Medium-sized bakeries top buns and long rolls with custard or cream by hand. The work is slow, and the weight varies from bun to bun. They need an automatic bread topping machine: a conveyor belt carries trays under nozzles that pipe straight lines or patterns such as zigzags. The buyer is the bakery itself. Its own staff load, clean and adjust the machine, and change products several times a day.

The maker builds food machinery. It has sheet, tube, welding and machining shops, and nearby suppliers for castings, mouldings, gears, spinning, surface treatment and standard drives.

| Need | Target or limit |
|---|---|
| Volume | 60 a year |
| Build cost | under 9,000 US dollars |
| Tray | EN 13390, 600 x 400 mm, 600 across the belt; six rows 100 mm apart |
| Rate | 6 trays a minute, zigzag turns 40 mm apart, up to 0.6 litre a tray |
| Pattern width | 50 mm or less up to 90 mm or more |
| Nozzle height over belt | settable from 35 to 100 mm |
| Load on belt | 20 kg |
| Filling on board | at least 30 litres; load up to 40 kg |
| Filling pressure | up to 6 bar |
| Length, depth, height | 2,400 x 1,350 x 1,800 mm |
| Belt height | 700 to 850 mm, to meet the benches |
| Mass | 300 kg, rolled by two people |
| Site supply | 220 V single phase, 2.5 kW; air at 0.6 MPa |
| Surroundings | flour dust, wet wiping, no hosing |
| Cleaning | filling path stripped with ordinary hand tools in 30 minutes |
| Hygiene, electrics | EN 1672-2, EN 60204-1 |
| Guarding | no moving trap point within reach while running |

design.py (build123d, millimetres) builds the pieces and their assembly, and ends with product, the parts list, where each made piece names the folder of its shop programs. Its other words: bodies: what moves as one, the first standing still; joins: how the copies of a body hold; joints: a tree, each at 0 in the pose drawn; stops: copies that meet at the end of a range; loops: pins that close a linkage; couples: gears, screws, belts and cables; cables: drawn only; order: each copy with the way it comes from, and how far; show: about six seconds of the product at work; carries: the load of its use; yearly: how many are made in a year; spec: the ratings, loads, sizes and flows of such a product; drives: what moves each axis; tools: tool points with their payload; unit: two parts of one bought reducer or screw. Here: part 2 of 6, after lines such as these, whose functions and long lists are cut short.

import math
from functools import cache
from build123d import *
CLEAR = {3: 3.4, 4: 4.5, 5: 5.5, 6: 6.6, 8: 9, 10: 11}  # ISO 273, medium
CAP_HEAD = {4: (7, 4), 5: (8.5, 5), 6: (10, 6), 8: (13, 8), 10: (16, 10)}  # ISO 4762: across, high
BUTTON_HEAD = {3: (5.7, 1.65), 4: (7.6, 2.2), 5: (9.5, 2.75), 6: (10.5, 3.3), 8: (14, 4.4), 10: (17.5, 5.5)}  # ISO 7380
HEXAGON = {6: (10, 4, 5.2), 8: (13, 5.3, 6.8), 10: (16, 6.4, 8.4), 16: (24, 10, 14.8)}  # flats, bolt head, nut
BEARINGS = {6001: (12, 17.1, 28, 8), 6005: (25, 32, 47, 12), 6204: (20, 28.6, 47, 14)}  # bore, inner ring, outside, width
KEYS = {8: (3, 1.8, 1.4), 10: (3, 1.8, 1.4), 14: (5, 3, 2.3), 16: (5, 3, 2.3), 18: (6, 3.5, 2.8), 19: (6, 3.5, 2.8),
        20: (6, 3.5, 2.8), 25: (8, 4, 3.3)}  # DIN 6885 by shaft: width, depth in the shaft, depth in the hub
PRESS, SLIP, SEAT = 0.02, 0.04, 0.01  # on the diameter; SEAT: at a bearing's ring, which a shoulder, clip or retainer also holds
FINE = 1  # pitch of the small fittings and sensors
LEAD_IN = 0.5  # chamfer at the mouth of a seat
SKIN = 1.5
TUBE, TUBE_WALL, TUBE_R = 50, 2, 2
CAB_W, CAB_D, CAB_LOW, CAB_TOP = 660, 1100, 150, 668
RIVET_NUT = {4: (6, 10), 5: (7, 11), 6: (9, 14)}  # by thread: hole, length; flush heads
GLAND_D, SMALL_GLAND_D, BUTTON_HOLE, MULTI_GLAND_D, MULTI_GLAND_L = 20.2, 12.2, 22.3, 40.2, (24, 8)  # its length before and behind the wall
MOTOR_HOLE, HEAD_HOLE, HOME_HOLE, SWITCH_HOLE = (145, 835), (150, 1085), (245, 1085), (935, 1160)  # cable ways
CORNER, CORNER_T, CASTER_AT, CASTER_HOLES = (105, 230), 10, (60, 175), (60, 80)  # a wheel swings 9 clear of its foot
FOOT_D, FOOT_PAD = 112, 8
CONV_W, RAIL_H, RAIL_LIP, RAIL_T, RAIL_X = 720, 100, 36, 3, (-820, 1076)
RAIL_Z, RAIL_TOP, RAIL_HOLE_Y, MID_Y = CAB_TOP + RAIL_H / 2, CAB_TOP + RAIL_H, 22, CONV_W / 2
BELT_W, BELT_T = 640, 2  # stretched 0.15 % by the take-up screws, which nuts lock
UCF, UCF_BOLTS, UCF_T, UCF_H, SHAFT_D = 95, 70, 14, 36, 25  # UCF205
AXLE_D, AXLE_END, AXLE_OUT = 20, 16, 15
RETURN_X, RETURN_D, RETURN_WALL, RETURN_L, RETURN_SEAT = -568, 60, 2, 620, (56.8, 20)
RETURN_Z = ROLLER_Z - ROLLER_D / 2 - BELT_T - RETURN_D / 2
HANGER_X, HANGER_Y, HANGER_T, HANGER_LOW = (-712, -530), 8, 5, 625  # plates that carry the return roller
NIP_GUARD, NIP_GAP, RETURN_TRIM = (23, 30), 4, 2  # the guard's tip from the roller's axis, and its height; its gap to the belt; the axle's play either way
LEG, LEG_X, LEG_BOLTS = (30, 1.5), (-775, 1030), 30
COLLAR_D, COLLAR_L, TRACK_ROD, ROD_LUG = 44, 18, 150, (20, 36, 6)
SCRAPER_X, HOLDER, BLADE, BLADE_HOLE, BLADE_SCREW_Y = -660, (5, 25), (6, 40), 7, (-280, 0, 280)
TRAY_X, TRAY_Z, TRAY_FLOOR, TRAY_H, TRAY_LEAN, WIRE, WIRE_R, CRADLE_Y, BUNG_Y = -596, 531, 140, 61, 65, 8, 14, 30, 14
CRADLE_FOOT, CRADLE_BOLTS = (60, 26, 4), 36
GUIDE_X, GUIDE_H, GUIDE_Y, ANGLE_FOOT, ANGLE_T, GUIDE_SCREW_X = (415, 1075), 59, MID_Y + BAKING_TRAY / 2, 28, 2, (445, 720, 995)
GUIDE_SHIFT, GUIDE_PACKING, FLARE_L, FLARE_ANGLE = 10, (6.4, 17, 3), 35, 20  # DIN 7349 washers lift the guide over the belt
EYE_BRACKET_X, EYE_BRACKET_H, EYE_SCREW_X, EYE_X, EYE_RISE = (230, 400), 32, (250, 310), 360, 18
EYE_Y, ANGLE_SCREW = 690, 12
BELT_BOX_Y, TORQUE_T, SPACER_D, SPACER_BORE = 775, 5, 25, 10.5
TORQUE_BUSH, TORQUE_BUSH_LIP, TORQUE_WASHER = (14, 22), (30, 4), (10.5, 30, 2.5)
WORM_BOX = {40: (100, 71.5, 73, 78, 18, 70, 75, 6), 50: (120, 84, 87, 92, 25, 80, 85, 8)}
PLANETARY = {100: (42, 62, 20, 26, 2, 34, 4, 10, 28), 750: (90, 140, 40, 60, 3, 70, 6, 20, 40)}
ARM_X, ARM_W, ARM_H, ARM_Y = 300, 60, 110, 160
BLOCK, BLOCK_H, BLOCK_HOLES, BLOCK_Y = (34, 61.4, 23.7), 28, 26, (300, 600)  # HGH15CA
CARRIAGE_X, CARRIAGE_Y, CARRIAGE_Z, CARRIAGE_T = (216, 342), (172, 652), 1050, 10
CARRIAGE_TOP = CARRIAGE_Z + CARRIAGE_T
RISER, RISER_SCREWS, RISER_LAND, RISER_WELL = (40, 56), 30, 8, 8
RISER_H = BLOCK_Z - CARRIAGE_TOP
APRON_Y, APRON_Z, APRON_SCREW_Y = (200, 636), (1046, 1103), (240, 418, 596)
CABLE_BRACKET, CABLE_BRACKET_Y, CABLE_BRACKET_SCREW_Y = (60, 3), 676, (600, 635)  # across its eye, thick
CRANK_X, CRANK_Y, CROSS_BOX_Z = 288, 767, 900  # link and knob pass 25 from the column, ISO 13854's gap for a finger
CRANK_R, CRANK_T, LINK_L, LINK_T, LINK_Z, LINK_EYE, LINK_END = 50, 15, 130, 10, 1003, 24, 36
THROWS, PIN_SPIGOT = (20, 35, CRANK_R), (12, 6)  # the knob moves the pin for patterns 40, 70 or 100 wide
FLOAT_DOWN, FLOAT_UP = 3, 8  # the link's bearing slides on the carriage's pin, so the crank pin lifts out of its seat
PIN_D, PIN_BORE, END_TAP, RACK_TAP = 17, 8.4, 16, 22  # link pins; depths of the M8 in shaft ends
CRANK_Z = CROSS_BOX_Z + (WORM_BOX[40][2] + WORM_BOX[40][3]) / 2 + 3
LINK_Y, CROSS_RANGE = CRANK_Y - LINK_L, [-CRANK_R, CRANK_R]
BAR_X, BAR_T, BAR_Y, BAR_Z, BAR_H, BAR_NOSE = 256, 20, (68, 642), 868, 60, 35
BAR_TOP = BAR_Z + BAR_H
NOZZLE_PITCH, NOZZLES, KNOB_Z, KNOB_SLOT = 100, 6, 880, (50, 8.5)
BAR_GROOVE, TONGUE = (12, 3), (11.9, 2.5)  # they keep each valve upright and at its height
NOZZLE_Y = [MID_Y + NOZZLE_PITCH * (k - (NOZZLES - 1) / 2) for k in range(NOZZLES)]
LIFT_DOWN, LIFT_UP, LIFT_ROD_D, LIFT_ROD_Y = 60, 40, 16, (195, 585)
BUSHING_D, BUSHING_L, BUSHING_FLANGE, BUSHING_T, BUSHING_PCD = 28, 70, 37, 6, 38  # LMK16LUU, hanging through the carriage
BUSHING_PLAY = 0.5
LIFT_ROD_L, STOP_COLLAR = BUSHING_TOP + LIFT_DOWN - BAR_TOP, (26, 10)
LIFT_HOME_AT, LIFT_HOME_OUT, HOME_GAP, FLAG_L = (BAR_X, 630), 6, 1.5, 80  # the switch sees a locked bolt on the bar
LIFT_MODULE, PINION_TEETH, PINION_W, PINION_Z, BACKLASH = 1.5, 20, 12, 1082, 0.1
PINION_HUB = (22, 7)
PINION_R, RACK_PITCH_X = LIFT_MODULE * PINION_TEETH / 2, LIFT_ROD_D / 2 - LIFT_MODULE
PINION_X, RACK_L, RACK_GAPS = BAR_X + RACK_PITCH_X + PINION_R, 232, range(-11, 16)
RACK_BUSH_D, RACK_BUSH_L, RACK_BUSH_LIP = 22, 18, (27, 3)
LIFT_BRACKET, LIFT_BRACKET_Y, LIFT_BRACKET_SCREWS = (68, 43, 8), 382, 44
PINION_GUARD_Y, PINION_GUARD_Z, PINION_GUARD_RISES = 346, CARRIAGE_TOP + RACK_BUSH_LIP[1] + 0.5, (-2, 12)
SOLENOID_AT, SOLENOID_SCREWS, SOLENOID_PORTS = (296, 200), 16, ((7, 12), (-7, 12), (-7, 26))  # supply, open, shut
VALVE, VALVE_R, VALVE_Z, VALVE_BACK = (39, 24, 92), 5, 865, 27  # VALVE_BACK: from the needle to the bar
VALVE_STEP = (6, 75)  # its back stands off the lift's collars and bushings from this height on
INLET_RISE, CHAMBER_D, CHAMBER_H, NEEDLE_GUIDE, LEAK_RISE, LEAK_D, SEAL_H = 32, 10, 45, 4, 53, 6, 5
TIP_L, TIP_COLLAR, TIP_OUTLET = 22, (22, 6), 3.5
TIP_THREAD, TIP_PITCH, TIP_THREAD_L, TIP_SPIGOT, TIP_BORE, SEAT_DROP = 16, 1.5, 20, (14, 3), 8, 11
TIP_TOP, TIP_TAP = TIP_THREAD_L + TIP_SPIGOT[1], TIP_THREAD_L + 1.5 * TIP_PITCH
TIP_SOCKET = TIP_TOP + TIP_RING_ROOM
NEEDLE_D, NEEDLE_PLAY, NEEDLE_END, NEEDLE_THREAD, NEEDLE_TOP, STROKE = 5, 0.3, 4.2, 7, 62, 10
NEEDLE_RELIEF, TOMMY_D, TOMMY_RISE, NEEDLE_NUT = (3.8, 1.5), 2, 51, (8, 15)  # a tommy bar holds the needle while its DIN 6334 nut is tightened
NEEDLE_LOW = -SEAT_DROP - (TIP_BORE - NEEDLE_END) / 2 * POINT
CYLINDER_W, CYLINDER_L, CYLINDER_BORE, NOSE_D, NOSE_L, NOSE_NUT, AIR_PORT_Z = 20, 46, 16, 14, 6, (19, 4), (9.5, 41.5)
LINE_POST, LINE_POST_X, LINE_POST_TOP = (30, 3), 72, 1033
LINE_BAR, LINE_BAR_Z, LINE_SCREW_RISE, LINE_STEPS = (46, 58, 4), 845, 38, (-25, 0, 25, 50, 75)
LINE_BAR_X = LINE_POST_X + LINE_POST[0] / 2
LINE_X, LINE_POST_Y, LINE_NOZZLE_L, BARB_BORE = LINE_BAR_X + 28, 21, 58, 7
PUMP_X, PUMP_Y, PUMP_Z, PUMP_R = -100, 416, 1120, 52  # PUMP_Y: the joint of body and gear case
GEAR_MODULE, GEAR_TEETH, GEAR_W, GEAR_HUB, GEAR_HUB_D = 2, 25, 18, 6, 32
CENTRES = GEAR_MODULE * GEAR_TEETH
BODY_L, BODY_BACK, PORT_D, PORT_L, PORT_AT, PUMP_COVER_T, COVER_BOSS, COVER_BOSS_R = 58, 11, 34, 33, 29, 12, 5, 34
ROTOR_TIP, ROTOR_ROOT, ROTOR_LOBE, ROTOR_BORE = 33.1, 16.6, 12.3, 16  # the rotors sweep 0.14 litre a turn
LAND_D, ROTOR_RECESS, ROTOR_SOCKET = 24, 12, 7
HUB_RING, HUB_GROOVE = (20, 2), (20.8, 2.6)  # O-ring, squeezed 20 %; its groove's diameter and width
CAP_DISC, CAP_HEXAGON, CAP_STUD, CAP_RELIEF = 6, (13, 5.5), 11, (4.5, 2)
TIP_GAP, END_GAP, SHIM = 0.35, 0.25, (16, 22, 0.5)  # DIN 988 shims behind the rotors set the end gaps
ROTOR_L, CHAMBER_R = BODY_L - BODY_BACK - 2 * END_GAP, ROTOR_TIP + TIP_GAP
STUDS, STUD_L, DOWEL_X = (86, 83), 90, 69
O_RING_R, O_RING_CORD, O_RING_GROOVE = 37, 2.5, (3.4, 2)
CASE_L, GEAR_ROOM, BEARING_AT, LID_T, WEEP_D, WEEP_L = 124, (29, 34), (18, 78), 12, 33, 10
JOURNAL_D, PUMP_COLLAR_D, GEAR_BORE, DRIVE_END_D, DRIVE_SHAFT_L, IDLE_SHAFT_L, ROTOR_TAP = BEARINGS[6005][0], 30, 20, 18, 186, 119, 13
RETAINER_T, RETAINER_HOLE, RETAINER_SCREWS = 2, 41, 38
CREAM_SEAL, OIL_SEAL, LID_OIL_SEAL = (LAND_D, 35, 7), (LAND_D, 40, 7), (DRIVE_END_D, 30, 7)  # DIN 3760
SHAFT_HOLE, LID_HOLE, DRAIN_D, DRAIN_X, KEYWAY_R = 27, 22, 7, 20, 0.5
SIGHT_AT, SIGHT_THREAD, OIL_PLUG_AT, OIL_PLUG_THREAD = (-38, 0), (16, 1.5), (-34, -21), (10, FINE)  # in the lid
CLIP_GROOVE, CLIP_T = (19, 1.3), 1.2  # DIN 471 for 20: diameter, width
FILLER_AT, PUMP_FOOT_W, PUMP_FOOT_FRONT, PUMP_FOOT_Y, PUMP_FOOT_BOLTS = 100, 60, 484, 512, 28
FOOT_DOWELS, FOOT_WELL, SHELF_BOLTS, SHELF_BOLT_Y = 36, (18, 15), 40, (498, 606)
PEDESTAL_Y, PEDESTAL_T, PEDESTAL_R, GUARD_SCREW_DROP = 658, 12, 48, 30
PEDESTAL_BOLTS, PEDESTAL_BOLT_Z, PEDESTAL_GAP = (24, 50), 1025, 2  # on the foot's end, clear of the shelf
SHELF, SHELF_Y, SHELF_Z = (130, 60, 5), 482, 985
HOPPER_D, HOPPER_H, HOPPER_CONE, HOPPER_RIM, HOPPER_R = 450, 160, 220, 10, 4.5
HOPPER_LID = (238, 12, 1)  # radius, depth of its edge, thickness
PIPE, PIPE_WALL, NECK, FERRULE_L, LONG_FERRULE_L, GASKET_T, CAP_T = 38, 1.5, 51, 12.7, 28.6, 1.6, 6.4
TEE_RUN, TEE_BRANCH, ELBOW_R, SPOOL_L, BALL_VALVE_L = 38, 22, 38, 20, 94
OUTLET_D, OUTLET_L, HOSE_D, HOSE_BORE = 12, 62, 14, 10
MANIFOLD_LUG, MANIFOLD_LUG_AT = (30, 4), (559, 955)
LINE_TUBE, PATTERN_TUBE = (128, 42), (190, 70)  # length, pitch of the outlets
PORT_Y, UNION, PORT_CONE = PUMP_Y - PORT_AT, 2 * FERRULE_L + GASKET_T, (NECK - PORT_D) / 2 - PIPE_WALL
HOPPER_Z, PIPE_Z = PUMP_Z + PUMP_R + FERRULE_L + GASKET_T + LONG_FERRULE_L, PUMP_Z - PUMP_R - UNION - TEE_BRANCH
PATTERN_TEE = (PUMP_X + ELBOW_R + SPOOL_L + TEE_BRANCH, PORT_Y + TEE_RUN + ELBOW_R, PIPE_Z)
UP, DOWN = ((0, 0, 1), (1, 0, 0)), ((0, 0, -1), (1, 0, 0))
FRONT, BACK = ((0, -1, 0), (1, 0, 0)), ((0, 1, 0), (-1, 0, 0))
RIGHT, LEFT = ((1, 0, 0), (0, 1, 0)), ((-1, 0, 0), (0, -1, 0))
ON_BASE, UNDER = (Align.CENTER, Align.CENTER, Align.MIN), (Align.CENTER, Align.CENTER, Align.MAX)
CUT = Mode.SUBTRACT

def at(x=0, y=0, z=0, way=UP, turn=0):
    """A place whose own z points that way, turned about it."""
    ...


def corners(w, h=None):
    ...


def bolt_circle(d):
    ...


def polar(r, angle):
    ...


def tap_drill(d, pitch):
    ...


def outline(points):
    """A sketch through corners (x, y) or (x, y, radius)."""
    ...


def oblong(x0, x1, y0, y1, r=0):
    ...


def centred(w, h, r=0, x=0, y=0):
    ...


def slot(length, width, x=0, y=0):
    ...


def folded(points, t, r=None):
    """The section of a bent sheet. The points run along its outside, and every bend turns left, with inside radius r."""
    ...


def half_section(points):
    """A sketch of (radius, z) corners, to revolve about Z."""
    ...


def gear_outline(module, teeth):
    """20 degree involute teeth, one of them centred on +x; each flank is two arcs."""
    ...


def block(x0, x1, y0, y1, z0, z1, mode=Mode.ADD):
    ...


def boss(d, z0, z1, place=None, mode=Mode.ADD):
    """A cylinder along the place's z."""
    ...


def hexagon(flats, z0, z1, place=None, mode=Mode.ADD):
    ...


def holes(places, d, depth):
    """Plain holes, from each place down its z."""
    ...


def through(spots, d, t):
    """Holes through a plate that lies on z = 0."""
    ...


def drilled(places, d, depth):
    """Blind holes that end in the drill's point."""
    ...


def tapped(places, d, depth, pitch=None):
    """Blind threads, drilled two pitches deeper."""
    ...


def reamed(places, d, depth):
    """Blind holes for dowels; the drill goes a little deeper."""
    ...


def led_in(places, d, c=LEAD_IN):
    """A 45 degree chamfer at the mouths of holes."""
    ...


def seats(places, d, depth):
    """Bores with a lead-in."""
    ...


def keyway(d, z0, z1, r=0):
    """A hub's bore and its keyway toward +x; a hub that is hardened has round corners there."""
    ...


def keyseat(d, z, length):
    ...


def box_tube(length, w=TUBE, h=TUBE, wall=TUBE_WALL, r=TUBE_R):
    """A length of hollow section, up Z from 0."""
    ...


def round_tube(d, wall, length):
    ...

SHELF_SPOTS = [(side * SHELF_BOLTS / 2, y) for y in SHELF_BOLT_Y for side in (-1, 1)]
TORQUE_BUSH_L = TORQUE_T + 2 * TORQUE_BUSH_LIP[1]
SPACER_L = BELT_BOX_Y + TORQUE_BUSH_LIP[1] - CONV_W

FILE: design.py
@cache
def make_torque_spacer():
    """The bolt clamps the spacer, and the bushes sit on its spigot."""
    bore, r, spigot, shoulder = SPACER_BORE / 2, SPACER_D / 2, TORQUE_BUSH[0] / 2, SPACER_L - TORQUE_BUSH_L
    with BuildPart() as spacer:
        revolve(half_section([(bore, 0), (r, 0), (r, shoulder), (spigot, shoulder), (spigot, SPACER_L - LEAD_IN), (spigot - LEAD_IN, SPACER_L), (bore, SPACER_L)]))
    return spacer.part


@cache
def make_tray_guide():
    """Its face lies on y = 0 and centres a tray under the nozzles; the slots suit trays 20 wider or narrower."""
    x0, x1 = GUIDE_X
    knee, (dx, dy), screws = x1 - FLARE_L, polar(FLARE_L, FLARE_ANGLE), EYE_Y + ANGLE_SCREW - GUIDE_Y
    with BuildPart() as guide:
        extrude(Plane.YZ.offset(x0) * folded([(0, GUIDE_H), (0, 0), (CONV_W - GUIDE_Y, 0)], ANGLE_T), knee - 20 - x0)
        extrude(Pos(0, 0, 3 * ANGLE_T) * folded([(knee - 20, 0), (knee, 0), (knee + dx, dy)], ANGLE_T), GUIDE_H - 3 * ANGLE_T)  # flared entry
        ends = guide.edges().filter_by(GeomType.LINE).group_by(Axis.Z)[-1].sort_by(Axis.X)
        fillet([ends[0], ends[-1]], 14)
        extrude([centred(CLEAR[6], CLEAR[6] + 2 * GUIDE_SHIFT, CLEAR[6] / 2, x, screws) for x in GUIDE_SCREW_X], ANGLE_T, mode=CUT)
    return guide.part


@cache
def make_eye_bracket():
    """An angle on the rear rail: its upright's face on y = 0, its foot on z = 0."""
    x0, x1 = EYE_BRACKET_X
    with BuildPart() as bracket:
        extrude(Plane.YZ.offset(x0) * folded([(0, EYE_BRACKET_H), (0, 0), (ANGLE_FOOT, 0)], ANGLE_T), x1 - x0)
        fillet(bracket.edges().filter_by(Axis.Y).group_by(Axis.Z)[-1], 14)
        through([(x, ANGLE_SCREW) for x in EYE_SCREW_X], CLEAR[6], ANGLE_T)
        extrude(Plane.XZ * slot(140, 12.4, (x0 + x1) / 2, EYE_RISE), ANGLE_T, dir=(0, 1, 0), mode=CUT)
    return bracket.part


@cache
def make_return_plate():
    with BuildPart() as plate:
        top, low = CAB_TOP - RETURN_Z, HANGER_LOW - RETURN_Z
        x0, x1 = (x - RETURN_X for x in HANGER_X)
        extrude(outline([(x0, top), (x0, low), (x1, low, 8), (x1, top)]), HANGER_T)
        extrude(slot(AXLE_D + 0.4 + 2 * RETURN_TRIM, AXLE_D + 0.4), HANGER_T, mode=CUT)
    return plate.part


@cache
def make_rod_lug():
    """Stands out from the return plate along +x; the tracking rod drops into its open slot."""
    out, height, t = ROD_LUG
    r, reach = CLEAR[8] / 2, COLLAR_L / 2
    with BuildPart() as lug:
        extrude(outline([(0, -height / 2), (out, -height / 2, 3), (out, -r), (reach - r, -r, r), (reach - r, r, r), (out, r), (out, height / 2, 3), (0, height / 2)]), t)
    return lug.part


@cache
def make_return_tube():
    d, depth = RETURN_SEAT
    with BuildPart() as tube:
        add(round_tube(RETURN_D, RETURN_WALL, RETURN_L))
        holes([at(z=RETURN_L), at(way=DOWN)], d, depth + 1)
    return tube.part


@cache
def make_return_bush():
    bore, plug, r = AXLE_D / 2 + 0.1, RETURN_SEAT[0] / 2 + 0.045, RETURN_D / 2 - 0.5
    nose, length = MID_Y - RETURN_L / 2 - HANGER_Y - HANGER_T - 0.5, RETURN_SEAT[1]
    with BuildPart() as bush:
        revolve(half_section([(bore, -nose), (15, -nose), (15, -4), (r, -4), (r, 0), (plug, 0), (plug, length - 1), (plug - 1, length), (bore, length)]))
    return bush.part


RETURN_AXLE_L = CONV_W + 2 * (COLLAR_L - HANGER_Y)


@cache
def make_return_axle():
    with BuildPart() as axle:
        boss(AXLE_D, 0, RETURN_AXLE_L)
    return axle.part


@cache
def make_axle_collar():
    with BuildPart() as collar:
        boss(COLLAR_D, 0, COLLAR_L)
        boss(AXLE_D + 0.2, 0, COLLAR_L, mode=CUT)
        chamfer(collar.edges().filter_by(GeomType.CIRCLE), 0.8)
        holes([at(-COLLAR_D / 2, 0, COLLAR_L / 2, LEFT)], 8, COLLAR_D)  # M8 for the tracking rod and, opposite, a set screw
    return collar.part


HOLDER_L = CONV_W - 2 * (HANGER_Y + HANGER_T)


@cache
def make_scraper_holder():
    t, height = HOLDER
    with BuildPart() as holder:
        extrude(centred(HOLDER_L, height), t)
        through([(y, 0) for y in BLADE_SCREW_Y], 5, t)
    return holder.part


@cache
def make_nip_guard():
    """An angle that shuts one side of the return roller's nip; its origin is on the roller's axis."""
    (tip, height), out, top = NIP_GUARD, HANGER_X[1] - RETURN_X, RETURN_D / 2 - NIP_GAP
    with BuildPart() as guard:
        extrude(Plane.XZ * folded([(out, top - height), (out, top), (tip, top)], ANGLE_T), HOLDER_L / 2, both=True)
        for y in (-MID_Y, MID_Y - RAIL_LIP - 1):  # its ends pass under the rails
            block(0, out + 1, y, y + RAIL_LIP + 1, CAB_TOP - RETURN_Z - 0.5, RETURN_D, CUT)
    return guard.part


BLADE_SCREW_Z = HANGER_LOW + 8 + HOLDER[1] / 2
BLADE_RISE = RETURN_Z + RETURN_D / 2 - BLADE_SCREW_Z
BLADE_SECTION = [(BLADE_RISE - BLADE[1], 0), (BLADE_RISE, 0), (BLADE_RISE, 1), (BLADE_RISE - 8, BLADE[0]), (BLADE_RISE - BLADE[1], BLADE[0])]


@cache
def make_scraper_blade():
    with BuildPart() as blade:
        extrude(Plane.YZ * outline(BLADE_SECTION), BELT_W / 2, both=True)
        through([(y, 0) for y in BLADE_SCREW_Y], BLADE_HOLE, BLADE[0])
    return blade.part


TRAY_SPREAD = TRAY_H / math.tan(math.radians(TRAY_LEAN))
TRAY_SECTION = [(-TRAY_FLOOR / 2 - TRAY_SPREAD, TRAY_H), (-TRAY_FLOOR / 2, 0), (TRAY_FLOOR / 2, 0), (TRAY_FLOOR / 2 + TRAY_SPREAD, TRAY_H)]


@cache
def make_crumb_tray():
    with BuildPart() as tray:
        extrude(Plane.XZ * folded(TRAY_SECTION, SKIN), CONV_W - 2 * SKIN, dir=(0, 1, 0))
        through([(0, BUNG_Y)], 12, SKIN)
    return tray.part


@cache
def make_tray_end():
    with BuildPart() as end:
        extrude(outline([(x, y, 2 * SKIN if y == 0 else 0) for x, y in TRAY_SECTION]), SKIN)
    return end.part


def cradle_points():
    """The centre line of a tray cradle, from its foot under the rail down and round the tray's underside."""
    lean, gap = math.radians(TRAY_LEAN), WIRE / 2 + 3
    foot = TRAY_FLOOR / 2 + gap / math.sin(lean) - WIRE / 2 / math.tan(lean)
    knee = foot + (TRAY_H + WIRE / 2) / math.tan(lean)
    return [(knee, CAB_TOP - CRADLE_FOOT[2] - TRAY_Z), (knee, TRAY_H), (foot, -WIRE / 2), (-foot, -WIRE / 2), (-foot - 30 / math.tan(lean), 30 - WIRE / 2)]


CRADLE_X = round(TRAY_X + cradle_points()[0][0])
CRADLE_BOLT_X = [CRADLE_X + side * CRADLE_BOLTS / 2 for side in (-1, 1)]


@cache
def make_tray_cradle():
    points = cradle_points()
    with BuildPart() as cradle:
        with BuildLine():
            FilletPolyline(*points, radius=WIRE_R)
        with BuildSketch(Plane((*points[0], 0), z_dir=(0, -1, 0))):
            Circle(WIRE / 2)
        sweep()
    return cradle.part


@cache
def make_cradle_foot():
    """Its origin lies between its bolts, and +y points to the belt."""
    length, width, t = CRADLE_FOOT
    with BuildPart() as foot:
        extrude(centred(length, width, 4, 0, CRADLE_Y + WIRE - width / 2 - RAIL_HOLE_Y), t)
        through([(side * CRADLE_BOLTS / 2, 0) for side in (-1, 1)], CLEAR[6], t)
    return foot.part


@cache
def make_tray_runner():
    with BuildPart() as runner:
        boss(WIRE, 0, CONV_W - 2 * CRADLE_Y - WIRE)
    return runner.part


@cache
def make_leg():
    size, wall = LEG
    return box_tube(CAB_TOP - CRADLE_FOOT[2] - CAB_LOW, size, size, wall)


@cache
def make_leg_head():
    """As thick as a cradle's foot, so that the same bolts hold it."""
    with BuildPart() as head:
        extrude(centred(2 * LEG_BOLTS + 26, LEG[0], 4), CRADLE_FOOT[2])
        through([(side * LEG_BOLTS, 0) for side in (-1, 1)], CLEAR[6], CRADLE_FOOT[2])
    return head.part


@cache
def make_leg_base():
    with BuildPart() as base:
        extrude(centred(LEG[0], LEG[0], TUBE_R), CORNER_T)
        through([(0, 0)], 16, CORNER_T)  # M16 for the screw foot
    return base.part


# ================================================================ fixed row
@cache
def make_line_post():
    size, wall = LINE_POST
    with BuildPart() as post:
        add(box_tube(LINE_POST_TOP - RAIL_TOP - ANGLE_T, size, size, wall, wall))
        holes([at(size / 2, 0, LINE_BAR_Z + LINE_SCREW_RISE + step - RAIL_TOP, RIGHT) for step in LINE_STEPS], RIVET_NUT[6][0], wall)
    return post.part


@cache
def make_post_cap():
    with BuildPart() as cap:
        extrude(centred(LINE_POST[0], LINE_POST[0], LINE_POST[1]), ANGLE_T)
    return cap.part


@cache
def make_line_bar():
    foot, height, t = LINE_BAR
    reach = MID_Y - LINE_POST_Y
    with BuildPart() as bar:
        extrude(Plane.XZ * folded([(0, height), (0, 0), (foot, 0)], t, 1.25 * t), reach + LINE_POST[0] / 2, both=True)
        through([(LINE_X - LINE_BAR_X, y - MID_Y) for y in NOZZLE_Y], TIP_THREAD + 0.5, t)
        holes([at(t, side * reach, LINE_SCREW_RISE, RIGHT) for side in (-1, 1)], CLEAR[6], t)
    return bar.part


def tip_socket(packing=0):
    """The thread and the O-ring's floor for a tip whose shoulder lies so far below z = 0."""
    holes([at(way=DOWN)], TIP_THREAD, TIP_TAP - packing)
    holes([at(way=DOWN)], tap_drill(TIP_THREAD, TIP_PITCH), TIP_SOCKET - packing)


@cache
def make_line_nozzle():
    r, top = TIP_COLLAR[0] / 2, LINE_NOZZLE_L
    with BuildPart() as nozzle:
        revolve(half_section([(0, 0), (r - 0.5, 0), (r, 0.5), (r, 30), (5, 36), (5, top - 10), (5.8, top - 8), (5.8, top - 6), (4.8, top), (0, top)]))
        tip_socket(LINE_BAR[2])
        boss(BARB_BORE, 0, top, mode=CUT)
    return nozzle.part


@cache
def make_tip():
    """Its shoulder lies on z = 0, over a collar that is knurled for the fingers; the drilled cone inside is the needle's seat."""
    r, collar, low, spigot = TIP_THREAD / 2, TIP_COLLAR[0] / 2, -TIP_COLLAR[1], TIP_SPIGOT[0] / 2
    with BuildPart() as tip:
        revolve(half_section([(0, -TIP_L), (3.5, -TIP_L), (7.5, low), (collar - 0.5, low), (collar, low + 0.5), (collar, 0),
                              (r - 1.2, 0), (r - 1.2, 2.5), (r, 2.5), (r, TIP_THREAD_L), (spigot, TIP_THREAD_L + 1), (spigot, TIP_TOP - 0.2),
                              (spigot - 0.2, TIP_TOP), (0, TIP_TOP)]))
        drilled([at(z=TIP_TOP)], TIP_BORE, TIP_TOP + SEAT_DROP)
        boss(TIP_OUTLET, -TIP_L, 0, mode=CUT)
    return tip.part


# ================================================================ crank, carriage and lift
CRANK_SHAFT_D, CRANK_KEY_L, BOX_KEY_L = WORM_BOX[40][4], 14, 40
CRANK_SHAFT_LOW, CRANK_SHAFT_TOP = -WORM_BOX[40][3] - 2, CRANK_T + 5
BOX_KEY_Z, CRANK_KEY_Z = -WORM_BOX[40][3] / 2 - 3, CRANK_T / 2 + 1.5


@cache
def make_crank_shaft():
    """z = 0 is the crank's underside; the collar below it rests on the gearbox's hub."""
    r, tight = (CRANK_SHAFT_D - SLIP) / 2, (CRANK_SHAFT_D + 2 * PRESS) / 2
    low, top = CRANK_SHAFT_LOW, CRANK_SHAFT_TOP
    with BuildPart() as shaft:
        revolve(half_section([(0, low), (r - 1, low), (r, low + 1), (r, -3), (12, -3), (12, 0), (tight, 0), (tight, top - 1), (tight - 1, top), (0, top)]))
        tapped([at(z=low, way=DOWN)], 8, END_TAP)
        keyseat(CRANK_SHAFT_D, BOX_KEY_Z, BOX_KEY_L)
        keyseat(CRANK_SHAFT_D, CRANK_KEY_Z, CRANK_KEY_L)
    return shaft.part


@cache
def make_crank():
    """Its arm points to -x, away from the keyway."""
    tip, throws = -CRANK_R - 12, [at(-r, 0, CRANK_T) for r in THROWS]
    with BuildPart() as crank:
        extrude(outline([(24, -27, 22), (24, 27, 22), (tip, 11, 10), (tip, -11, 10)]), CRANK_T)
        keyway(CRANK_SHAFT_D, 0, CRANK_T)
        holes(throws, 8, CRANK_T)  # M8
        seats(throws, *PIN_SPIGOT)
    return crank.part


def link_pin(shoulder, seat):
    """A sleeve that carries a 6001 bearing on the seat beyond its shoulder."""
    top, r = shoulder + seat, (BEARINGS[6001][0] - PRESS) / 2
    with BuildPart() as pin:
        revolve(half_section([(PIN_BORE / 2, 0), (PIN_D / 2, 0), (PIN_D / 2, shoulder), (r, shoulder), (r, top - 0.3), (r - 0.3, top), (PIN_BORE / 2, top)]))
    return pin.part


@cache
def make_crank_pin():
    """Its spigot takes the link's force, and the knob only holds it down."""
    r, low = (PIN_SPIGOT[0] - SLIP) / 2, 0.3 - PIN_SPIGOT[1]
    with BuildPart() as pin:
        add(link_pin(LINK_Z - CRANK_Z - CRANK_T, BEARINGS[6001][3] - 0.2))
        revolve(half_section([(PIN_BORE / 2, low), (r - 0.3, low), (r, low + 0.3), (r, 0), (PIN_BORE / 2, 0)]))
    return pin.part


@cache
def make_carriage_pin():
    """Its screw clamps the sleeve alone; the crank pin sets the link's height."""
    width = BEARINGS[6001][3]
    return link_pin(CARRIAGE_Z - LINK_Z - width - FLOAT_UP, FLOAT_UP + width + FLOAT_DOWN)


@cache
def make_link():
    """Fitted upside down, so that it hangs on its bearings by the shoulders of their seats."""
    _, _, outside, width = BEARINGS[6001]
    with BuildPart() as link:
        with BuildSketch():
            with Locations((0, 0), (LINK_L, 0)):
                Circle(LINK_END / 2)
            Rectangle(LINK_L, 20, align=(Align.MIN, Align.CENTER))
            fillet([v for v in vertices() if abs(abs(v.Y) - 10) < 0.01], 15)
        extrude(amount=LINK_T)
        through([(0, 0), (LINK_L, 0)], LINK_EYE, LINK_T)
        seats([at(x, 0, LINK_T) for x in (0, LINK_L)], outside - SEAT, width)  # 6001 seats
    return link.part


LIFT_BRACKET_SPOTS = [(PINION_X + side * LIFT_BRACKET_SCREWS / 2, LIFT_BRACKET_Y - LIFT_BRACKET[2] / 2) for side in (-1, 1)]
RISER_SPOTS = [(ARM_X, y + side * RISER_SCREWS / 2) for y in BLOCK_Y for side in (-1, 1)]
BUSHING_SPOTS = [(BAR_X + u, y + v) for y in LIFT_ROD_Y for u, v in bolt_circle(BUSHING_PCD)]
SOLENOID_SPOTS = [(SOLENOID_AT[0] + side * SOLENOID_SCREWS / 2, SOLENOID_AT[1]) for side in (-1, 1)]


@cache
def make_carriage_plate():
    """Its origin lies under the guide rail, midway across the belt."""
    own = lambda spots: [(x - ARM_X, y - MID_Y) for x, y in spots]
    (x0, y0), (x1, y1), t = *own(zip(CARRIAGE_X, CARRIAGE_Y)), CARRIAGE_T
    with BuildPart() as plate:
        extrude(oblong(x0, x1, y0, y1, 5), t)
        through(own([(BAR_X, y) for y in LIFT_ROD_Y]), BUSHING_D + BUSHING_PLAY, t)  # LMK16LUU
        through(own([(BAR_X, MID_Y)]), RACK_BUSH_D, t)
        led_in([at(BAR_X - ARM_X, 0, t)], RACK_BUSH_D)
        through(own(BUSHING_SPOTS + SOLENOID_SPOTS), 4, t)  # M4
        through(own([(CRANK_X, LINK_Y), LIFT_HOME_AT]), 8, t)  # M8 for the link, M8 x 1 for the home switch
        through(own(RISER_SPOTS), CLEAR[6], t)
        through(own(LIFT_BRACKET_SPOTS), CLEAR[4], t)
        tapped([at(x1, y - MID_Y, t / 2, RIGHT) for y in APRON_SCREW_Y], 4, 9)
        tapped([at(x0, y - MID_Y, t / 2, LEFT) for y in CABLE_BRACKET_SCREW_Y], 4, 11)
    return plate.part


@cache
def make_cable_bracket():
    """Holds the gland that grips the carriage's cables; its origin is on that gland's axis."""
    r, t = CABLE_BRACKET[0] / 2, CABLE_BRACKET[1]
    front, low = CABLE_BRACKET_SCREW_Y[0] - 10 - CABLE_BRACKET_Y, CARRIAGE_Z - HEAD_HOLE[1]
    with BuildPart() as bracket:
        extrude(outline([(front, low, 3), (r, low, 15), (r, r, 20), (-r, r, 20), (front, low + CARRIAGE_T + 5, 3)]), t)
        through([(0, 0)], MULTI_GLAND_D, t)
        through([(y - CABLE_BRACKET_Y, low + CARRIAGE_T / 2) for y in CABLE_BRACKET_SCREW_Y], CLEAR[4], t)
    return bracket.part


@cache
def make_riser():
    tops = [at(x, y, RISER_H) for x, y in corners(BLOCK_HOLES)]
    with BuildPart() as riser:
        Box(*RISER, RISER_H, align=ON_BASE)
        holes(tops, CLEAR[4], RISER_H)  # HGH15CA: M4 at 26
        holes([at(x, y, 0, DOWN) for x, y in corners(BLOCK_HOLES)], RISER_WELL, RISER_H - RISER_LAND)
        tapped([at(0, side * RISER_SCREWS / 2, 0, DOWN) for side in (-1, 1)], 6, 13)
    return riser.part


@cache
def make_apron():
    with BuildPart() as apron:
        extrude(oblong(0, APRON_Y[1] - APRON_Y[0], 0, APRON_Z[1] - APRON_Z[0], 3), SKIN)
        through([(y - APRON_Y[0], CARRIAGE_Z + CARRIAGE_T / 2 - APRON_Z[0]) for y in APRON_SCREW_Y], CLEAR[4], SKIN)
    return apron.part


@cache
def make_lift_bracket():
    """Its origin is on the pinion's axis, on the reducer's face."""
    w, h, t = LIFT_BRACKET
    low, pilot, pcd = CARRIAGE_TOP - PINION_Z, PLANETARY[100][3], PLANETARY[100][5]
    with BuildPart() as bracket:
        extrude(outline([(-w / 2, low), (w / 2, low), (w / 2, low + h, 6), (-w / 2, low + h, 6)]), t)
        through([(0, 0)], pilot + SLIP, t)
        led_in([at(way=DOWN)], pilot + SLIP)
        through(bolt_circle(pcd), CLEAR[4], t)
        tapped([at(side * LIFT_BRACKET_SCREWS / 2, low, t / 2, FRONT) for side in (-1, 1)], 4, 11)
        tapped([at(-w / 2, rise, t / 2, LEFT) for rise in PINION_GUARD_RISES], 4, 8)
    return bracket.part


@cache
def make_pinion_guard():
    """Closes the nip of rack and pinion from the left and the front, and keeps the rack's bush down."""
    w, h, t = LIFT_BRACKET
    length = LIFT_BRACKET_Y - PINION_GUARD_Y
    with BuildPart() as guard:
        extrude(folded([(0, length), (0, 0), (w + SKIN, 0)], SKIN), CARRIAGE_TOP + h - PINION_GUARD_Z)
        holes([at(0, length - t / 2, PINION_Z + rise - PINION_GUARD_Z, LEFT) for rise in PINION_GUARD_RISES], CLEAR[4], SKIN)
    return guard.part


@cache
def make_pinion():
    r = PINION_HUB[0] / 2
    with BuildPart() as pinion:
        extrude(gear_outline(LIFT_MODULE, PINION_TEETH), PINION_W)
        revolve(half_section([(0, -PINION_HUB[1]), (r, -PINION_HUB[1]), (r, -1), (r + 1, 0), (0, 0)]))
        keyway(PLANETARY[100][7], -PINION_HUB[1], PINION_W, KEYWAY_R)
        holes([at(0, PINION_HUB[0] / 2, -PINION_HUB[1] / 2, BACK)], 4, PINION_HUB[0] / 2)  # M4 set screw
    return pinion.part


RACK_GAP_Z = [PINION_Z - BAR_TOP + k * math.pi * LIFT_MODULE for k in RACK_GAPS]


@cache
def make_rack():
    m, slope = LIFT_MODULE, math.tan(math.radians(20))
    half = lambda x: math.pi * m / 4 + (x - RACK_PITCH_X) * slope
    root, out = RACK_PITCH_X - 1.25 * m, LIFT_ROD_D / 2 + 0.2
    with BuildPart() as rack:
        boss(LIFT_ROD_D, 0, RACK_L)
        gaps = [Plane.XZ * outline([(root, z - half(root)), (out, z - half(out)), (out, z + half(out)), (root, z + half(root))]) for z in RACK_GAP_Z]
        extrude(gaps, LIFT_ROD_D, both=True, mode=CUT)
        tapped([at(way=DOWN)], 8, RACK_TAP)
    return rack.part


@cache
def make_rack_bush():
    bore, r = LIFT_ROD_D / 2 + 0.05, (RACK_BUSH_D + 0.06) / 2
    lip, t = RACK_BUSH_LIP[0] / 2, RACK_BUSH_LIP[1]
    with BuildPart() as bush:
        revolve(half_section([(bore + 0.5, -t), (lip, -t), (lip, 0), (r, 0), (r, RACK_BUSH_L - 0.5), (r - 0.5, RACK_BUSH_L), (bore, RACK_BUSH_L), (bore, 0.5 - t)]))
    return bush.part


@cache
def make_lift_rod():
    with BuildPart() as rod:
        boss(LIFT_ROD_D, 0, LIFT_ROD_L)
        chamfer(rod.edges().filter_by(GeomType.CIRCLE), 0.8)
        tapped([at(way=DOWN), at(z=LIFT_ROD_L)], 8, END_TAP)
    return rod.part


@cache
def make_nozzle_bar():
    """Lies along x, its middle nozzle gap at x = 0 and its underside on y = 0."""
    x0, x1, mid = BAR_Y[0] - MID_Y, BAR_Y[1] - MID_Y, BAR_T / 2
    with BuildPart() as bar:
        extrude(outline([(x0, 0), (x1, 0), (x1, BAR_H), (x0, BAR_H, BAR_NOSE)]), BAR_T)
        extrude([slot(*KNOB_SLOT, y - MID_Y, KNOB_Z - BAR_Z) for y in NOZZLE_Y], BAR_T, mode=CUT)
        extrude(centred(2 * CONV_W, BAR_GROOVE[0], 0, 0, KNOB_Z - BAR_Z), BAR_GROOVE[1], mode=CUT)
        tapped([at(y - MID_Y, BAR_H, mid, BACK) for y in (*LIFT_ROD_Y, LIFT_HOME_AT[1])], 8, 15)
        holes([at(0, BAR_H, mid, BACK)], CLEAR[8], BAR_H)
    return bar.part


@cache
def make_valve_body():
    """The needle's axis is Z, and the tip screws in at z = 0."""
    depth, width, height = VALVE
    foot, top, front, rise = at(way=DOWN), at(z=height), VALVE_BACK - depth, KNOB_Z - VALVE_Z
    with BuildPart() as body:
        extrude(outline([(front, -width / 2, VALVE_R), (VALVE_BACK, -width / 2), (VALVE_BACK, width / 2), (front, width / 2, VALVE_R)]), height)
        extrude(at(VALVE_BACK, 0, rise, RIGHT) * centred(width, TONGUE[0]), TONGUE[1])
        block(VALVE_BACK - VALVE_STEP[0], VALVE_BACK, -width, width, VALVE_STEP[1], height, CUT)
        tip_socket()
        holes([foot], CHAMBER_D, CHAMBER_H)  # the lip seal sits at its end
        led_in([at(z=TIP_SOCKET, way=DOWN)], CHAMBER_D)
        holes([foot], NEEDLE_D + NEEDLE_PLAY, height)
        holes([top], NOSE_D, NOSE_L + 2 * FINE)  # M14 x 1 for the cylinder's nose
        holes([top], NOSE_D - FINE, height - CHAMBER_H - NEEDLE_GUIDE)
        holes([at(0, width / 2, LEAK_RISE, BACK)], LEAK_D, width)  # leakage window between food and air
        tapped([at(front, 0, INLET_RISE, LEFT)], 10, 8, FINE)  # M10 x 1 for the elbow's taper thread
        tapped([at(VALVE_BACK + TONGUE[1], 0, rise, RIGHT)], 6, 12)
    return body.part


@cache
def make_needle():
    """Its M5 end butts on the cylinder's rod inside the coupling nut; the two come out of the valve together."""
    r, root, thread_low = NEEDLE_D / 2, NEEDLE_RELIEF[0] / 2, NEEDLE_TOP - NEEDLE_THREAD
    relief = thread_low - NEEDLE_RELIEF[1]
    with BuildPart() as needle:
        revolve(half_section([(0, NEEDLE_LOW), (NEEDLE_END / 2, NEEDLE_LOW), (r, NEEDLE_LOW + 1), (r, relief), (root, relief),
                              (root, thread_low), (r, thread_low), (r, NEEDLE_TOP - 0.6), (root, NEEDLE_TOP), (0, NEEDLE_TOP)]))
        holes([at(0, r, TOMMY_RISE, BACK)], TOMMY_D, NEEDLE_D)
    return needle.part


# ================================================================ pump: +z points to the front
SHAFTS = [(CENTRES / 2, 0), (-CENTRES / 2, 0)]
DOWELS = [(DOWEL_X, 0), (-DOWEL_X, 0)]
ROTOR_Z = BODY_BACK + END_GAP
SHIM_Z = ROTOR_Z + ROTOR_SOCKET - SHIM[2]
CAP_Z, LAND_RING_Z, LAND_END_Z = ROTOR_Z + ROTOR_L - ROTOR_RECESS, ROTOR_Z + ROTOR_SOCKET / 2, 1 - BEARING_AT[0]
SHAFT_NOSE_Z = CAP_Z - 0.3
GEAR_Z = -BEARING_AT[1] - BEARINGS[6005][3]
CLIP_Z = GEAR_Z - GEAR_HUB - GEAR_W
SHAFT_COLLAR, GEAR_SEAT_Z = (-BEARING_AT[0] - BEARINGS[6005][3], -BEARING_AT[1]), GEAR_Z + 0.2
ROTOR_KEY_L, GEAR_KEY_L, COUPLING_KEY_L = 20, 14, 22
ROTOR_KEY_Z, GEAR_KEY_Z, COUPLING_KEY_Z = (ROTOR_Z + ROTOR_SOCKET + CAP_Z) / 2, GEAR_Z - GEAR_HUB - GEAR_W / 2, 14 - DRIVE_SHAFT_L


def pump_outline(r=PUMP_R):
    return slot(CENTRES + 2 * r, 2 * r)

@cache
def make_pump_body():
    with BuildPart() as body:
        extrude(pump_outline(), BODY_L)
        holes([at(x, y, BODY_L) for x, y in SHAFTS], 2 * CHAMBER_R, BODY_L - BODY_BACK)
        through(SHAFTS, SHAFT_HOLE, BODY_L)
        seats([at(x, y, 0, DOWN) for x, y in SHAFTS], *CREAM_SEAL[1:])
        holes([at(0, PUMP_R, PORT_AT, BACK), at(0, -PUMP_R, PORT_AT, FRONT)], PORT_D, PORT_L)
        led_in([at(0, PUMP_R, PORT_AT, BACK)], PORT_D, PORT_CONE)
        through(corners(*STUDS), CLEAR[8], BODY_L)
        reamed([at(x, y, 0, DOWN) for x, y in DOWELS], 6, 11)
    return body.part


def o_ring_groove(z):
    width, depth = O_RING_GROOVE
    extrude(Pos(0, 0, z) * (pump_outline(O_RING_R + width / 2) - pump_outline(O_RING_R - width / 2)), depth, mode=CUT)


@cache
def make_pump_cover():
    with BuildPart() as cover:
        extrude(pump_outline(), PUMP_COVER_T)
        extrude(Pos(0, 0, PUMP_COVER_T) * pump_outline(COVER_BOSS_R), COVER_BOSS)
        through(corners(*STUDS), CLEAR[8], PUMP_COVER_T)
        o_ring_groove(0)
    return cover.part


def rotor_outline():
    """Three lobes and three hollows, all tangent arcs; one lobe points to +x."""
    a, k = ROTOR_TIP - ROTOR_LOBE, ROTOR_LOBE - ROTOR_ROOT
    b = (a * a - k * k) / (a + 2 * k)
    lobe, hollow = Vector(a, 0), Vector(*polar(b, 60))
    meet = lobe + (hollow - lobe).normalized() * ROTOR_LOBE
    r, angle = meet.length, math.degrees(math.atan2(meet.Y, meet.X))
    edges = []
    for turn in (0, 120, 240):
        edges.append(Edge.make_three_point_arc(polar(r, turn - angle), polar(ROTOR_TIP, turn), polar(r, turn + angle)))
        edges.append(Edge.make_three_point_arc(polar(r, turn + angle), polar(ROTOR_ROOT, turn + 60), polar(r, turn + 120 - angle)))
    return Face(Wire(edges))


@cache
def make_rotor():
    with BuildPart() as rotor:
        extrude(rotor_outline(), ROTOR_L)
        keyway(ROTOR_BORE, 0, ROTOR_L)
        seats([at(z=ROTOR_L)], LAND_D, ROTOR_RECESS)
        seats([at(way=DOWN)], LAND_D, ROTOR_SOCKET)
    return rotor.part


def ring_groove(r, z):
    """The corners of a hub O-ring's groove, from the top down."""
    floor, half = HUB_GROOVE[0] / 2, HUB_GROOVE[1] / 2
    return [(r, z + half), (floor, z + half), (floor, z - half), (r, z - half)]


@cache
def make_rotor_cap():
    """Clamps a rotor on its shim, and shuts the cream out of its keyway and thread."""
    r, (root, relief), (flats, high) = (LAND_D - SLIP) / 2, CAP_RELIEF, CAP_HEXAGON
    with BuildPart() as cap:
        revolve(half_section([(0, CAP_DISC), (r, CAP_DISC), *ring_groove(r, CAP_DISC / 2), (r, 0.3), (r - 0.3, 0), (root / 2, 0), (root / 2, -relief),
                              (3, -relief), (3, 0.7 - CAP_STUD), (2.3, -CAP_STUD), (0, -CAP_STUD)]))  # M6
        hexagon(flats, CAP_DISC, CAP_DISC + high)
    return cap.part


def pump_shaft(length):
    """z = 0 is the joint of body and gear case. From the collar to either end, each diameter is less than the one before, so nothing is pressed along a seal's track."""
    seat, land, journal, collar, gear = (d / 2 for d in (ROTOR_BORE - SLIP, LAND_D - SLIP, JOURNAL_D + SEAT, PUMP_COLLAR_D, GEAR_BORE + SEAT))
    top, (front, back), floor, clip = SHAFT_NOSE_Z, SHAFT_COLLAR, CLIP_GROOVE[0] / 2, CLIP_Z - CLIP_GROOVE[1]
    end = (DRIVE_END_D - PRESS) / 2
    tail = [(end, -IDLE_SHAFT_L), (end, 1 - length), (end - 0.6, -length)] if length > IDLE_SHAFT_L else []
    with BuildPart() as shaft:
        revolve(half_section([(0, top), (seat - 0.5, top), (seat, top - 0.5), (seat, SHIM_Z), (land - 0.4, SHIM_Z), (land, SHIM_Z - 0.8), *ring_groove(land, LAND_RING_Z),
                              (land, LAND_END_Z), (journal, -BEARING_AT[0]), (journal, front), (collar, front), (collar, back), (journal, back),
                              (journal, GEAR_SEAT_Z + 0.5), (journal - 0.5, GEAR_SEAT_Z), (gear, GEAR_SEAT_Z), (gear, CLIP_Z), (floor, CLIP_Z), (floor, clip), (gear, clip),
                              (gear, 0.4 - IDLE_SHAFT_L), (gear - 0.4, -IDLE_SHAFT_L), *tail, (0, -length)]))
        tapped([at(z=top)], 6, ROTOR_TAP)
        keyseat(ROTOR_BORE, ROTOR_KEY_Z, ROTOR_KEY_L)
        keyseat(GEAR_BORE, GEAR_KEY_Z, GEAR_KEY_L)
    return shaft.part


@cache
def make_drive_shaft():
    with BuildPart() as shaft:
        add(pump_shaft(DRIVE_SHAFT_L))
        keyseat(DRIVE_END_D, COUPLING_KEY_Z, COUPLING_KEY_L)
    return shaft.part


@cache
def make_idle_shaft():
    return pump_shaft(IDLE_SHAFT_L)


GEAR_HUB_SIDE = [(GEAR_HUB_D / 2 + 1, GEAR_W), (GEAR_HUB_D / 2, GEAR_W + 1), (GEAR_HUB_D / 2, GEAR_W + GEAR_HUB - 1), (GEAR_HUB_D / 2 - 1, GEAR_W + GEAR_HUB)]


@cache
def make_timing_gear():
    """An odd number of teeth, so that two gears keyed alike mesh."""
    with BuildPart() as gear:
        extrude(gear_outline(GEAR_MODULE, GEAR_TEETH), GEAR_W)
        revolve(half_section([(0, GEAR_W), *GEAR_HUB_SIDE, (0, GEAR_W + GEAR_HUB)]))
        keyway(GEAR_BORE, 0, GEAR_W + GEAR_HUB, KEYWAY_R)
        led_in([at(z=GEAR_W + GEAR_HUB)], GEAR_BORE)
    return gear.part


@cache
def make_gear_case():
    """Its rear face lies on z = 0. The oil seals stand in front of both bearings, and a drained room lies between them and the cream seals."""
    (room_r, room_l), shoulder = GEAR_ROOM, CASE_L - BEARING_AT[0]
    under = lambda x, y: at(x, -PUMP_R, PUMP_Y + CASE_L - PUMP_FOOT_Y + y, FRONT)
    with BuildPart() as case:
        extrude(pump_outline(), CASE_L)
        extrude(pump_outline(room_r), room_l, mode=CUT)
        seats([at(x, y, room_l, DOWN) for x, y in SHAFTS], BEARINGS[6005][2] + SEAT, shoulder - room_l)  # 6005 seats, H7: the outer rings slide in
        seats([at(x, y, shoulder, DOWN) for x, y in SHAFTS], OIL_SEAL[1], BEARING_AT[0] - WEEP_L)
        through(SHAFTS, WEEP_D, CASE_L)  # its rim backs the cream seal against the pump's pressure
        tapped([at(x, y, CASE_L) for x, y in corners(*STUDS)], 8, 16)
        reamed([at(x, y, CASE_L) for x, y in DOWELS], 6, 10)
        tapped([at(x, y, 0, DOWN) for x, y in corners(*STUDS)], 6, 15)
        tapped([at(0, side * RETAINER_SCREWS / 2, room_l, DOWN) for side in (-1, 1)], 5, 10)
        tapped([under(0, side * PUMP_FOOT_BOLTS / 2) for side in (-1, 1)], 10, 15)
        reamed([under(side * FOOT_DOWELS / 2, 0) for side in (-1, 1)], 6, 11)
        holes([at(0, PUMP_R, CASE_L - FILLER_AT, BACK)], 12, PUMP_R - room_r)  # M12 for the filler cap
        holes([at(side * DRAIN_X, -PUMP_R, CASE_L - WEEP_L / 2, FRONT) for side in (-1, 1)], DRAIN_D, PUMP_R - 10)  # a worn seal shows here
    return case.part


@cache
def make_bearing_retainer():
    with BuildPart() as plate:
        extrude(pump_outline(GEAR_ROOM[0] - 2), RETAINER_T)
        through(SHAFTS, RETAINER_HOLE, RETAINER_T)
        through([(0, side * RETAINER_SCREWS / 2) for side in (-1, 1)], CLEAR[5], RETAINER_T)
    return plate.part


@cache
def make_gear_lid():
    with BuildPart() as lid:
        extrude(pump_outline(), LID_T)
        through(SHAFTS[:1], LID_HOLE, LID_T)
        seats([at(*SHAFTS[0], LID_T)], *LID_OIL_SEAL[1:])
        through([SIGHT_AT], SIGHT_THREAD[0], LID_T)  # M16 x 1.5
        through([OIL_PLUG_AT], OIL_PLUG_THREAD[0], LID_T)  # M10 x 1
        through(corners(*STUDS), CLEAR[6], LID_T)
        o_ring_groove(LID_T - O_RING_GROOVE[1])
    return lid.part


PUMP_FOOT_H, PUMP_FOOT_END = PUMP_Z - PUMP_R - SHELF_Z, PEDESTAL_Y - PEDESTAL_T - PUMP_FOOT_Y
PEDESTAL_DOWELS = [(side * PEDESTAL_BOLTS[0] / 2, 0) for side in (-1, 1)]


@cache
def make_pump_foot():
    """One milled bed for the pump and the pedestal; dowels bring their shafts in line."""
    on_end = lambda spots: [at(x, PUMP_FOOT_END, PEDESTAL_BOLT_Z - SHELF_Z + z, BACK) for x, z in spots]
    bolts = [(0, side * PUMP_FOOT_BOLTS / 2) for side in (-1, 1)]
    with BuildPart() as foot:
        block(-PUMP_FOOT_W / 2, PUMP_FOOT_W / 2, PUMP_FOOT_FRONT - PUMP_FOOT_Y, PUMP_FOOT_END, 0, PUMP_FOOT_H)
        through(bolts, CLEAR[10], PUMP_FOOT_H)
        holes([at(x, y, 0, DOWN) for x, y in bolts], *FOOT_WELL)
        reamed([at(side * FOOT_DOWELS / 2, 0, PUMP_FOOT_H) for side in (-1, 1)], 6, 10)
        tapped([at(x, y - PUMP_FOOT_Y, 0, DOWN) for x, y in SHELF_SPOTS], 8, 17)
        tapped(on_end(corners(*PEDESTAL_BOLTS)), 8, 20)
        reamed(on_end(PEDESTAL_DOWELS), 6, 10)
    return foot.part


@cache
def make_pedestal():
    """Carries the pump's reducer; its origin is on the reducer's axis."""
    r, low = PEDESTAL_R, SHELF_Z + PEDESTAL_GAP - PUMP_Z
    pilot, pcd = PLANETARY[750][3], PLANETARY[750][5]
    on_foot = lambda spots: [(x - CENTRES / 2, PEDESTAL_BOLT_Z - PUMP_Z + z) for x, z in spots]
    with BuildPart() as plate:
        extrude(outline([(-r, low, 5), ((PUMP_FOOT_W - CENTRES) / 2, low, 5), (r, -55, 15), (r, r, r), (-r, r, r)]), PEDESTAL_T)
        seats([at(way=DOWN)], pilot + SLIP, PEDESTAL_T)
        through(bolt_circle(pcd), CLEAR[6], PEDESTAL_T)
        through(on_foot(corners(*PEDESTAL_BOLTS)), CLEAR[8], PEDESTAL_T)
        through(on_foot(PEDESTAL_DOWELS), 6, PEDESTAL_T)
        tapped([at(r, -GUARD_SCREW_DROP - 10, PEDESTAL_T / 2, RIGHT), at(-r, -GUARD_SCREW_DROP - 10, PEDESTAL_T / 2, LEFT)], 5, 9)
    return plate.part


@cache
def make_coupling_guard():
    r, length, low = PEDESTAL_R + SKIN, PEDESTAL_Y - PUMP_Y - CASE_L - LID_T - 9, -GUARD_SCREW_DROP - 20
    with BuildPart() as guard:
        extrude(folded([(r, low), (r, r), (-r, r), (-r, low)], SKIN, PEDESTAL_R), length)
        holes([at(r, low + 10, PEDESTAL_T / 2, RIGHT), at(-r, low + 10, PEDESTAL_T / 2, LEFT)], CLEAR[5], SKIN)
    return guard.part


HOPPER_INSIDE = [(NECK / 2 - PIPE_WALL, SKIN), (NECK / 2 + 2, SKIN), (HOPPER_D / 2 - SKIN, HOPPER_CONE),
                 (HOPPER_D / 2 - SKIN, HOPPER_CONE + HOPPER_H), (HOPPER_D / 2 + HOPPER_RIM, HOPPER_CONE + HOPPER_H)]


@cache
def make_hopper():
    """A cone, a cylinder and a turned-out rim; the neck's ferrule is welded on at z = 0."""
    p = [Vector(*q) for q in HOPPER_INSIDE]
    normals = [(b - a).cross(Vector(0, 0, 1)).normalized() for a, b in zip(p, p[1:])]
    outside = [q + (m + n) * (SKIN / (1 + m.dot(n))) for q, m, n in zip(p, [normals[0], *normals], [*normals, normals[-1]])]
    with BuildPart() as hopper:
        revolve(half_section([(q.X, q.Y, r) for q, r in zip(p, (0, HOPPER_R, HOPPER_R, HOPPER_R, 0))]
                             + [(q.X, q.Y, r) for q, r in zip(outside, (0, HOPPER_R + SKIN, HOPPER_R + SKIN, HOPPER_R - SKIN, 0))][::-1]))
    return hopper.part


@cache
def make_hopper_lid():
    """Lies loose on the hopper's rim, at z = 0; its edge reaches down round it."""
    r, depth, t = HOPPER_LID
    with BuildPart() as lid:
        revolve(half_section([(0, 0), (r - t, 0, t), (r - t, -depth), (r, -depth), (r, t, 2 * t), (0, t)]))
    return lid.part


def outlet_spots(tube):
    length, pitch = tube
    return [length / 2 + k * pitch for k in (-1, 0, 1)]


def manifold_tube(tube):
    with BuildPart() as part:
        add(round_tube(PIPE, PIPE_WALL, tube[0]))
        holes([at(PIPE / 2, 0, z, RIGHT) for z in outlet_spots(tube)], OUTLET_D, PIPE / 2)  # the throttles are welded in
    return part.part


@cache
def make_line_manifold():
    return manifold_tube(LINE_TUBE)


@cache
def make_pattern_manifold():
    return manifold_tube(PATTERN_TUBE)


@cache
def make_manifold_lug():
    """Welded under the rear manifold and held to the pump's shelf by a knob, so that the pipes can't swing round in their clamp."""
    width, t = MANIFOLD_LUG
    beside = PATTERN_TEE[0] - PUMP_X - SHELF[0] / 2 - t
    top = PIPE_Z - math.sqrt((PIPE / 2) ** 2 - beside ** 2) - MANIFOLD_LUG_AT[1]
    with BuildPart() as lug:
        extrude(outline([(-width / 2, top), (-width / 2, -width / 2, 8), (width / 2, -width / 2, 8), (width / 2, top)]), t)
        through([(0, 0)], CLEAR[8], t)
    return lug.part


@cache
def make_spool():
    return round_tube(PIPE, PIPE_WALL, SPOOL_L)


# ================================================================ bought: fasteners and bearings
def shank(d, length):
    revolve(half_section([(0, 0), (d / 2, 0), (d / 2, 0.6 - length), (d / 2 - 0.6, -length), (0, -length)]))


@cache
def make_cap_screw(d, length):
    across, high = CAP_HEAD[d]
    with BuildPart() as screw:
        revolve(half_section([(0, 0), (across / 2, 0), (across / 2, 0.9 * high), (across / 2 - 0.1 * high, high), (0, high)]))
        shank(d, length)
        hexagon(0.8 * d, 0.45 * high, high, mode=CUT)
    return screw.part


@cache
def make_button_screw(d, length):
    across, high = BUTTON_HEAD[d]
    with BuildPart() as screw:
        revolve(half_section([(0, 0), (across / 2, 0), (across / 2, 0.55 * high, 0.5 * high), (0.22 * across, high), (0, high)]))
        shank(d, length)
        hexagon(0.6 * d, 0.4 * high, high, mode=CUT)
    return screw.part


@cache
def make_flat_screw(d, length):
    with BuildPart() as screw:
        revolve(half_section([(0, 0), (1.12 * d, 0), (0, -1.12 * d)]))
        shank(d, length)
        hexagon(0.6 * d, -0.44 * d, 0, mode=CUT)
    return screw.part


@cache
def make_hex_bolt(d, length):
    with BuildPart() as bolt:
        hexagon(HEXAGON[d][0], 0, HEXAGON[d][1])
        shank(d, length)
    return bolt.part


@cache
def make_set_screw(d, length):
    with BuildPart() as screw:
        shank(d, length)
        hexagon(d / 2, -0.39 * length, 0, mode=CUT)
    return screw.part


@cache
def make_stud(d, length):
    with BuildPart() as stud:
        shank(d, length)
    return stud.part


@cache
def make_nut(d):
    with BuildPart() as nut:
        hexagon(HEXAGON[d][0], 0, HEXAGON[d][2])
        boss(d, 0, HEXAGON[d][2], mode=CUT)
    return nut.part


@cache
def make_needle_nut():
    flats, length = NEEDLE_NUT
    with BuildPart() as nut:
        hexagon(flats, 0, length)
        boss(NEEDLE_D, 0, length, mode=CUT)
    return nut.part


@cache
def make_dome_nut():
    with BuildPart() as nut:
        hexagon(HEXAGON[8][0], 0, 6.4)
        revolve(half_section([(0, 0), (6.15, 0), (6.15, 16, 6.1), (0, 16)]))
        boss(8, 0, 9.6, mode=CUT)
    return nut.part


@cache
def make_ring(bore, outside, t):
    return round_tube(outside, (outside - bore) / 2, t)


@cache
def make_circlip():
    with BuildPart() as clip:
        add(make_ring(CLIP_GROOVE[0], 25, CLIP_T))
        block(-13, 0, -2, 2, 0, CLIP_T, CUT)
    return clip.part


@cache
def make_dowel(d, length):
    with BuildPart() as pin:
        boss(d, 0, length)
        chamfer(pin.edges().filter_by(GeomType.CIRCLE), 0.6)
    return pin.part


@cache
def make_key(d, length):
    """DIN 6885 A, for a shaft of that diameter."""
    width, in_shaft, in_hub = KEYS[d]
    with BuildPart() as key:
        extrude(slot(length, width), in_shaft + in_hub - 0.3)
    return key.part


@cache
def make_inner_ring(size):
    bore, ring, _, width = BEARINGS[size]
    return make_ring(bore, ring, width)


@cache
def make_outer_ring(size):
    _, ring, outside, width = BEARINGS[size]
    with BuildPart() as outer:
        add(make_ring(ring + 0.4, outside, width))
        holes([at(z=width), at(way=DOWN)], outside - 0.25 * (outside - ring), 0.3)
    return outer.part


@cache
def make_flange_housing():
    with BuildPart() as housing:
        extrude(centred(UCF, UCF, 12), UCF_T)
        revolve(half_section([(0, 0), (36, 0), (36, UCF_T), (32, 27, 3), (0, 27)]))
        boss(46, 0, 27, mode=CUT)
        through(corners(UCF_BOLTS), 12, UCF_T)
    return housing.part


@cache
def make_bearing_insert():
    with BuildPart() as insert:
        boss(45.6, 8, 24)
        boss(36, 2, UCF_H)
        boss(SHAFT_D, 0, UCF_H, mode=CUT)
        holes([at(18, 0, UCF_H - 4.5, RIGHT)], 6, 18)
    return insert.part


@cache
def make_star_knob(d, length, size, neck):
    with BuildPart() as knob:
        boss(2 * d + 1, 0, neck)
        revolve(half_section([(0, neck), (size / 2, neck, 3), (size / 2, neck + 13, 4), (0, neck + 13)]))
        holes([at(*polar(0.62 * size, 60 * k + 30), neck + 13) for k in range(6)], 0.36 * size, 13)
        shank(d, length)
    return knob.part


@cache
def make_foot():
    with BuildPart() as foot:
        revolve(half_section([(0, FOOT_PAD), (FOOT_D / 2, FOOT_PAD), (FOOT_D / 2, 20, 6), (16, 40), (14, 48), (0, 48)]))
        hexagon(24, 48, 66)
        boss(16, 48, CAB_LOW + 30)
    return foot.part


@cache
def make_foot_pad():
    with BuildPart() as pad:
        boss(FOOT_D - 2, 0, FOOT_PAD)
        fillet(pad.edges().sort_by(Axis.Z)[0], 3)
    return pad.part
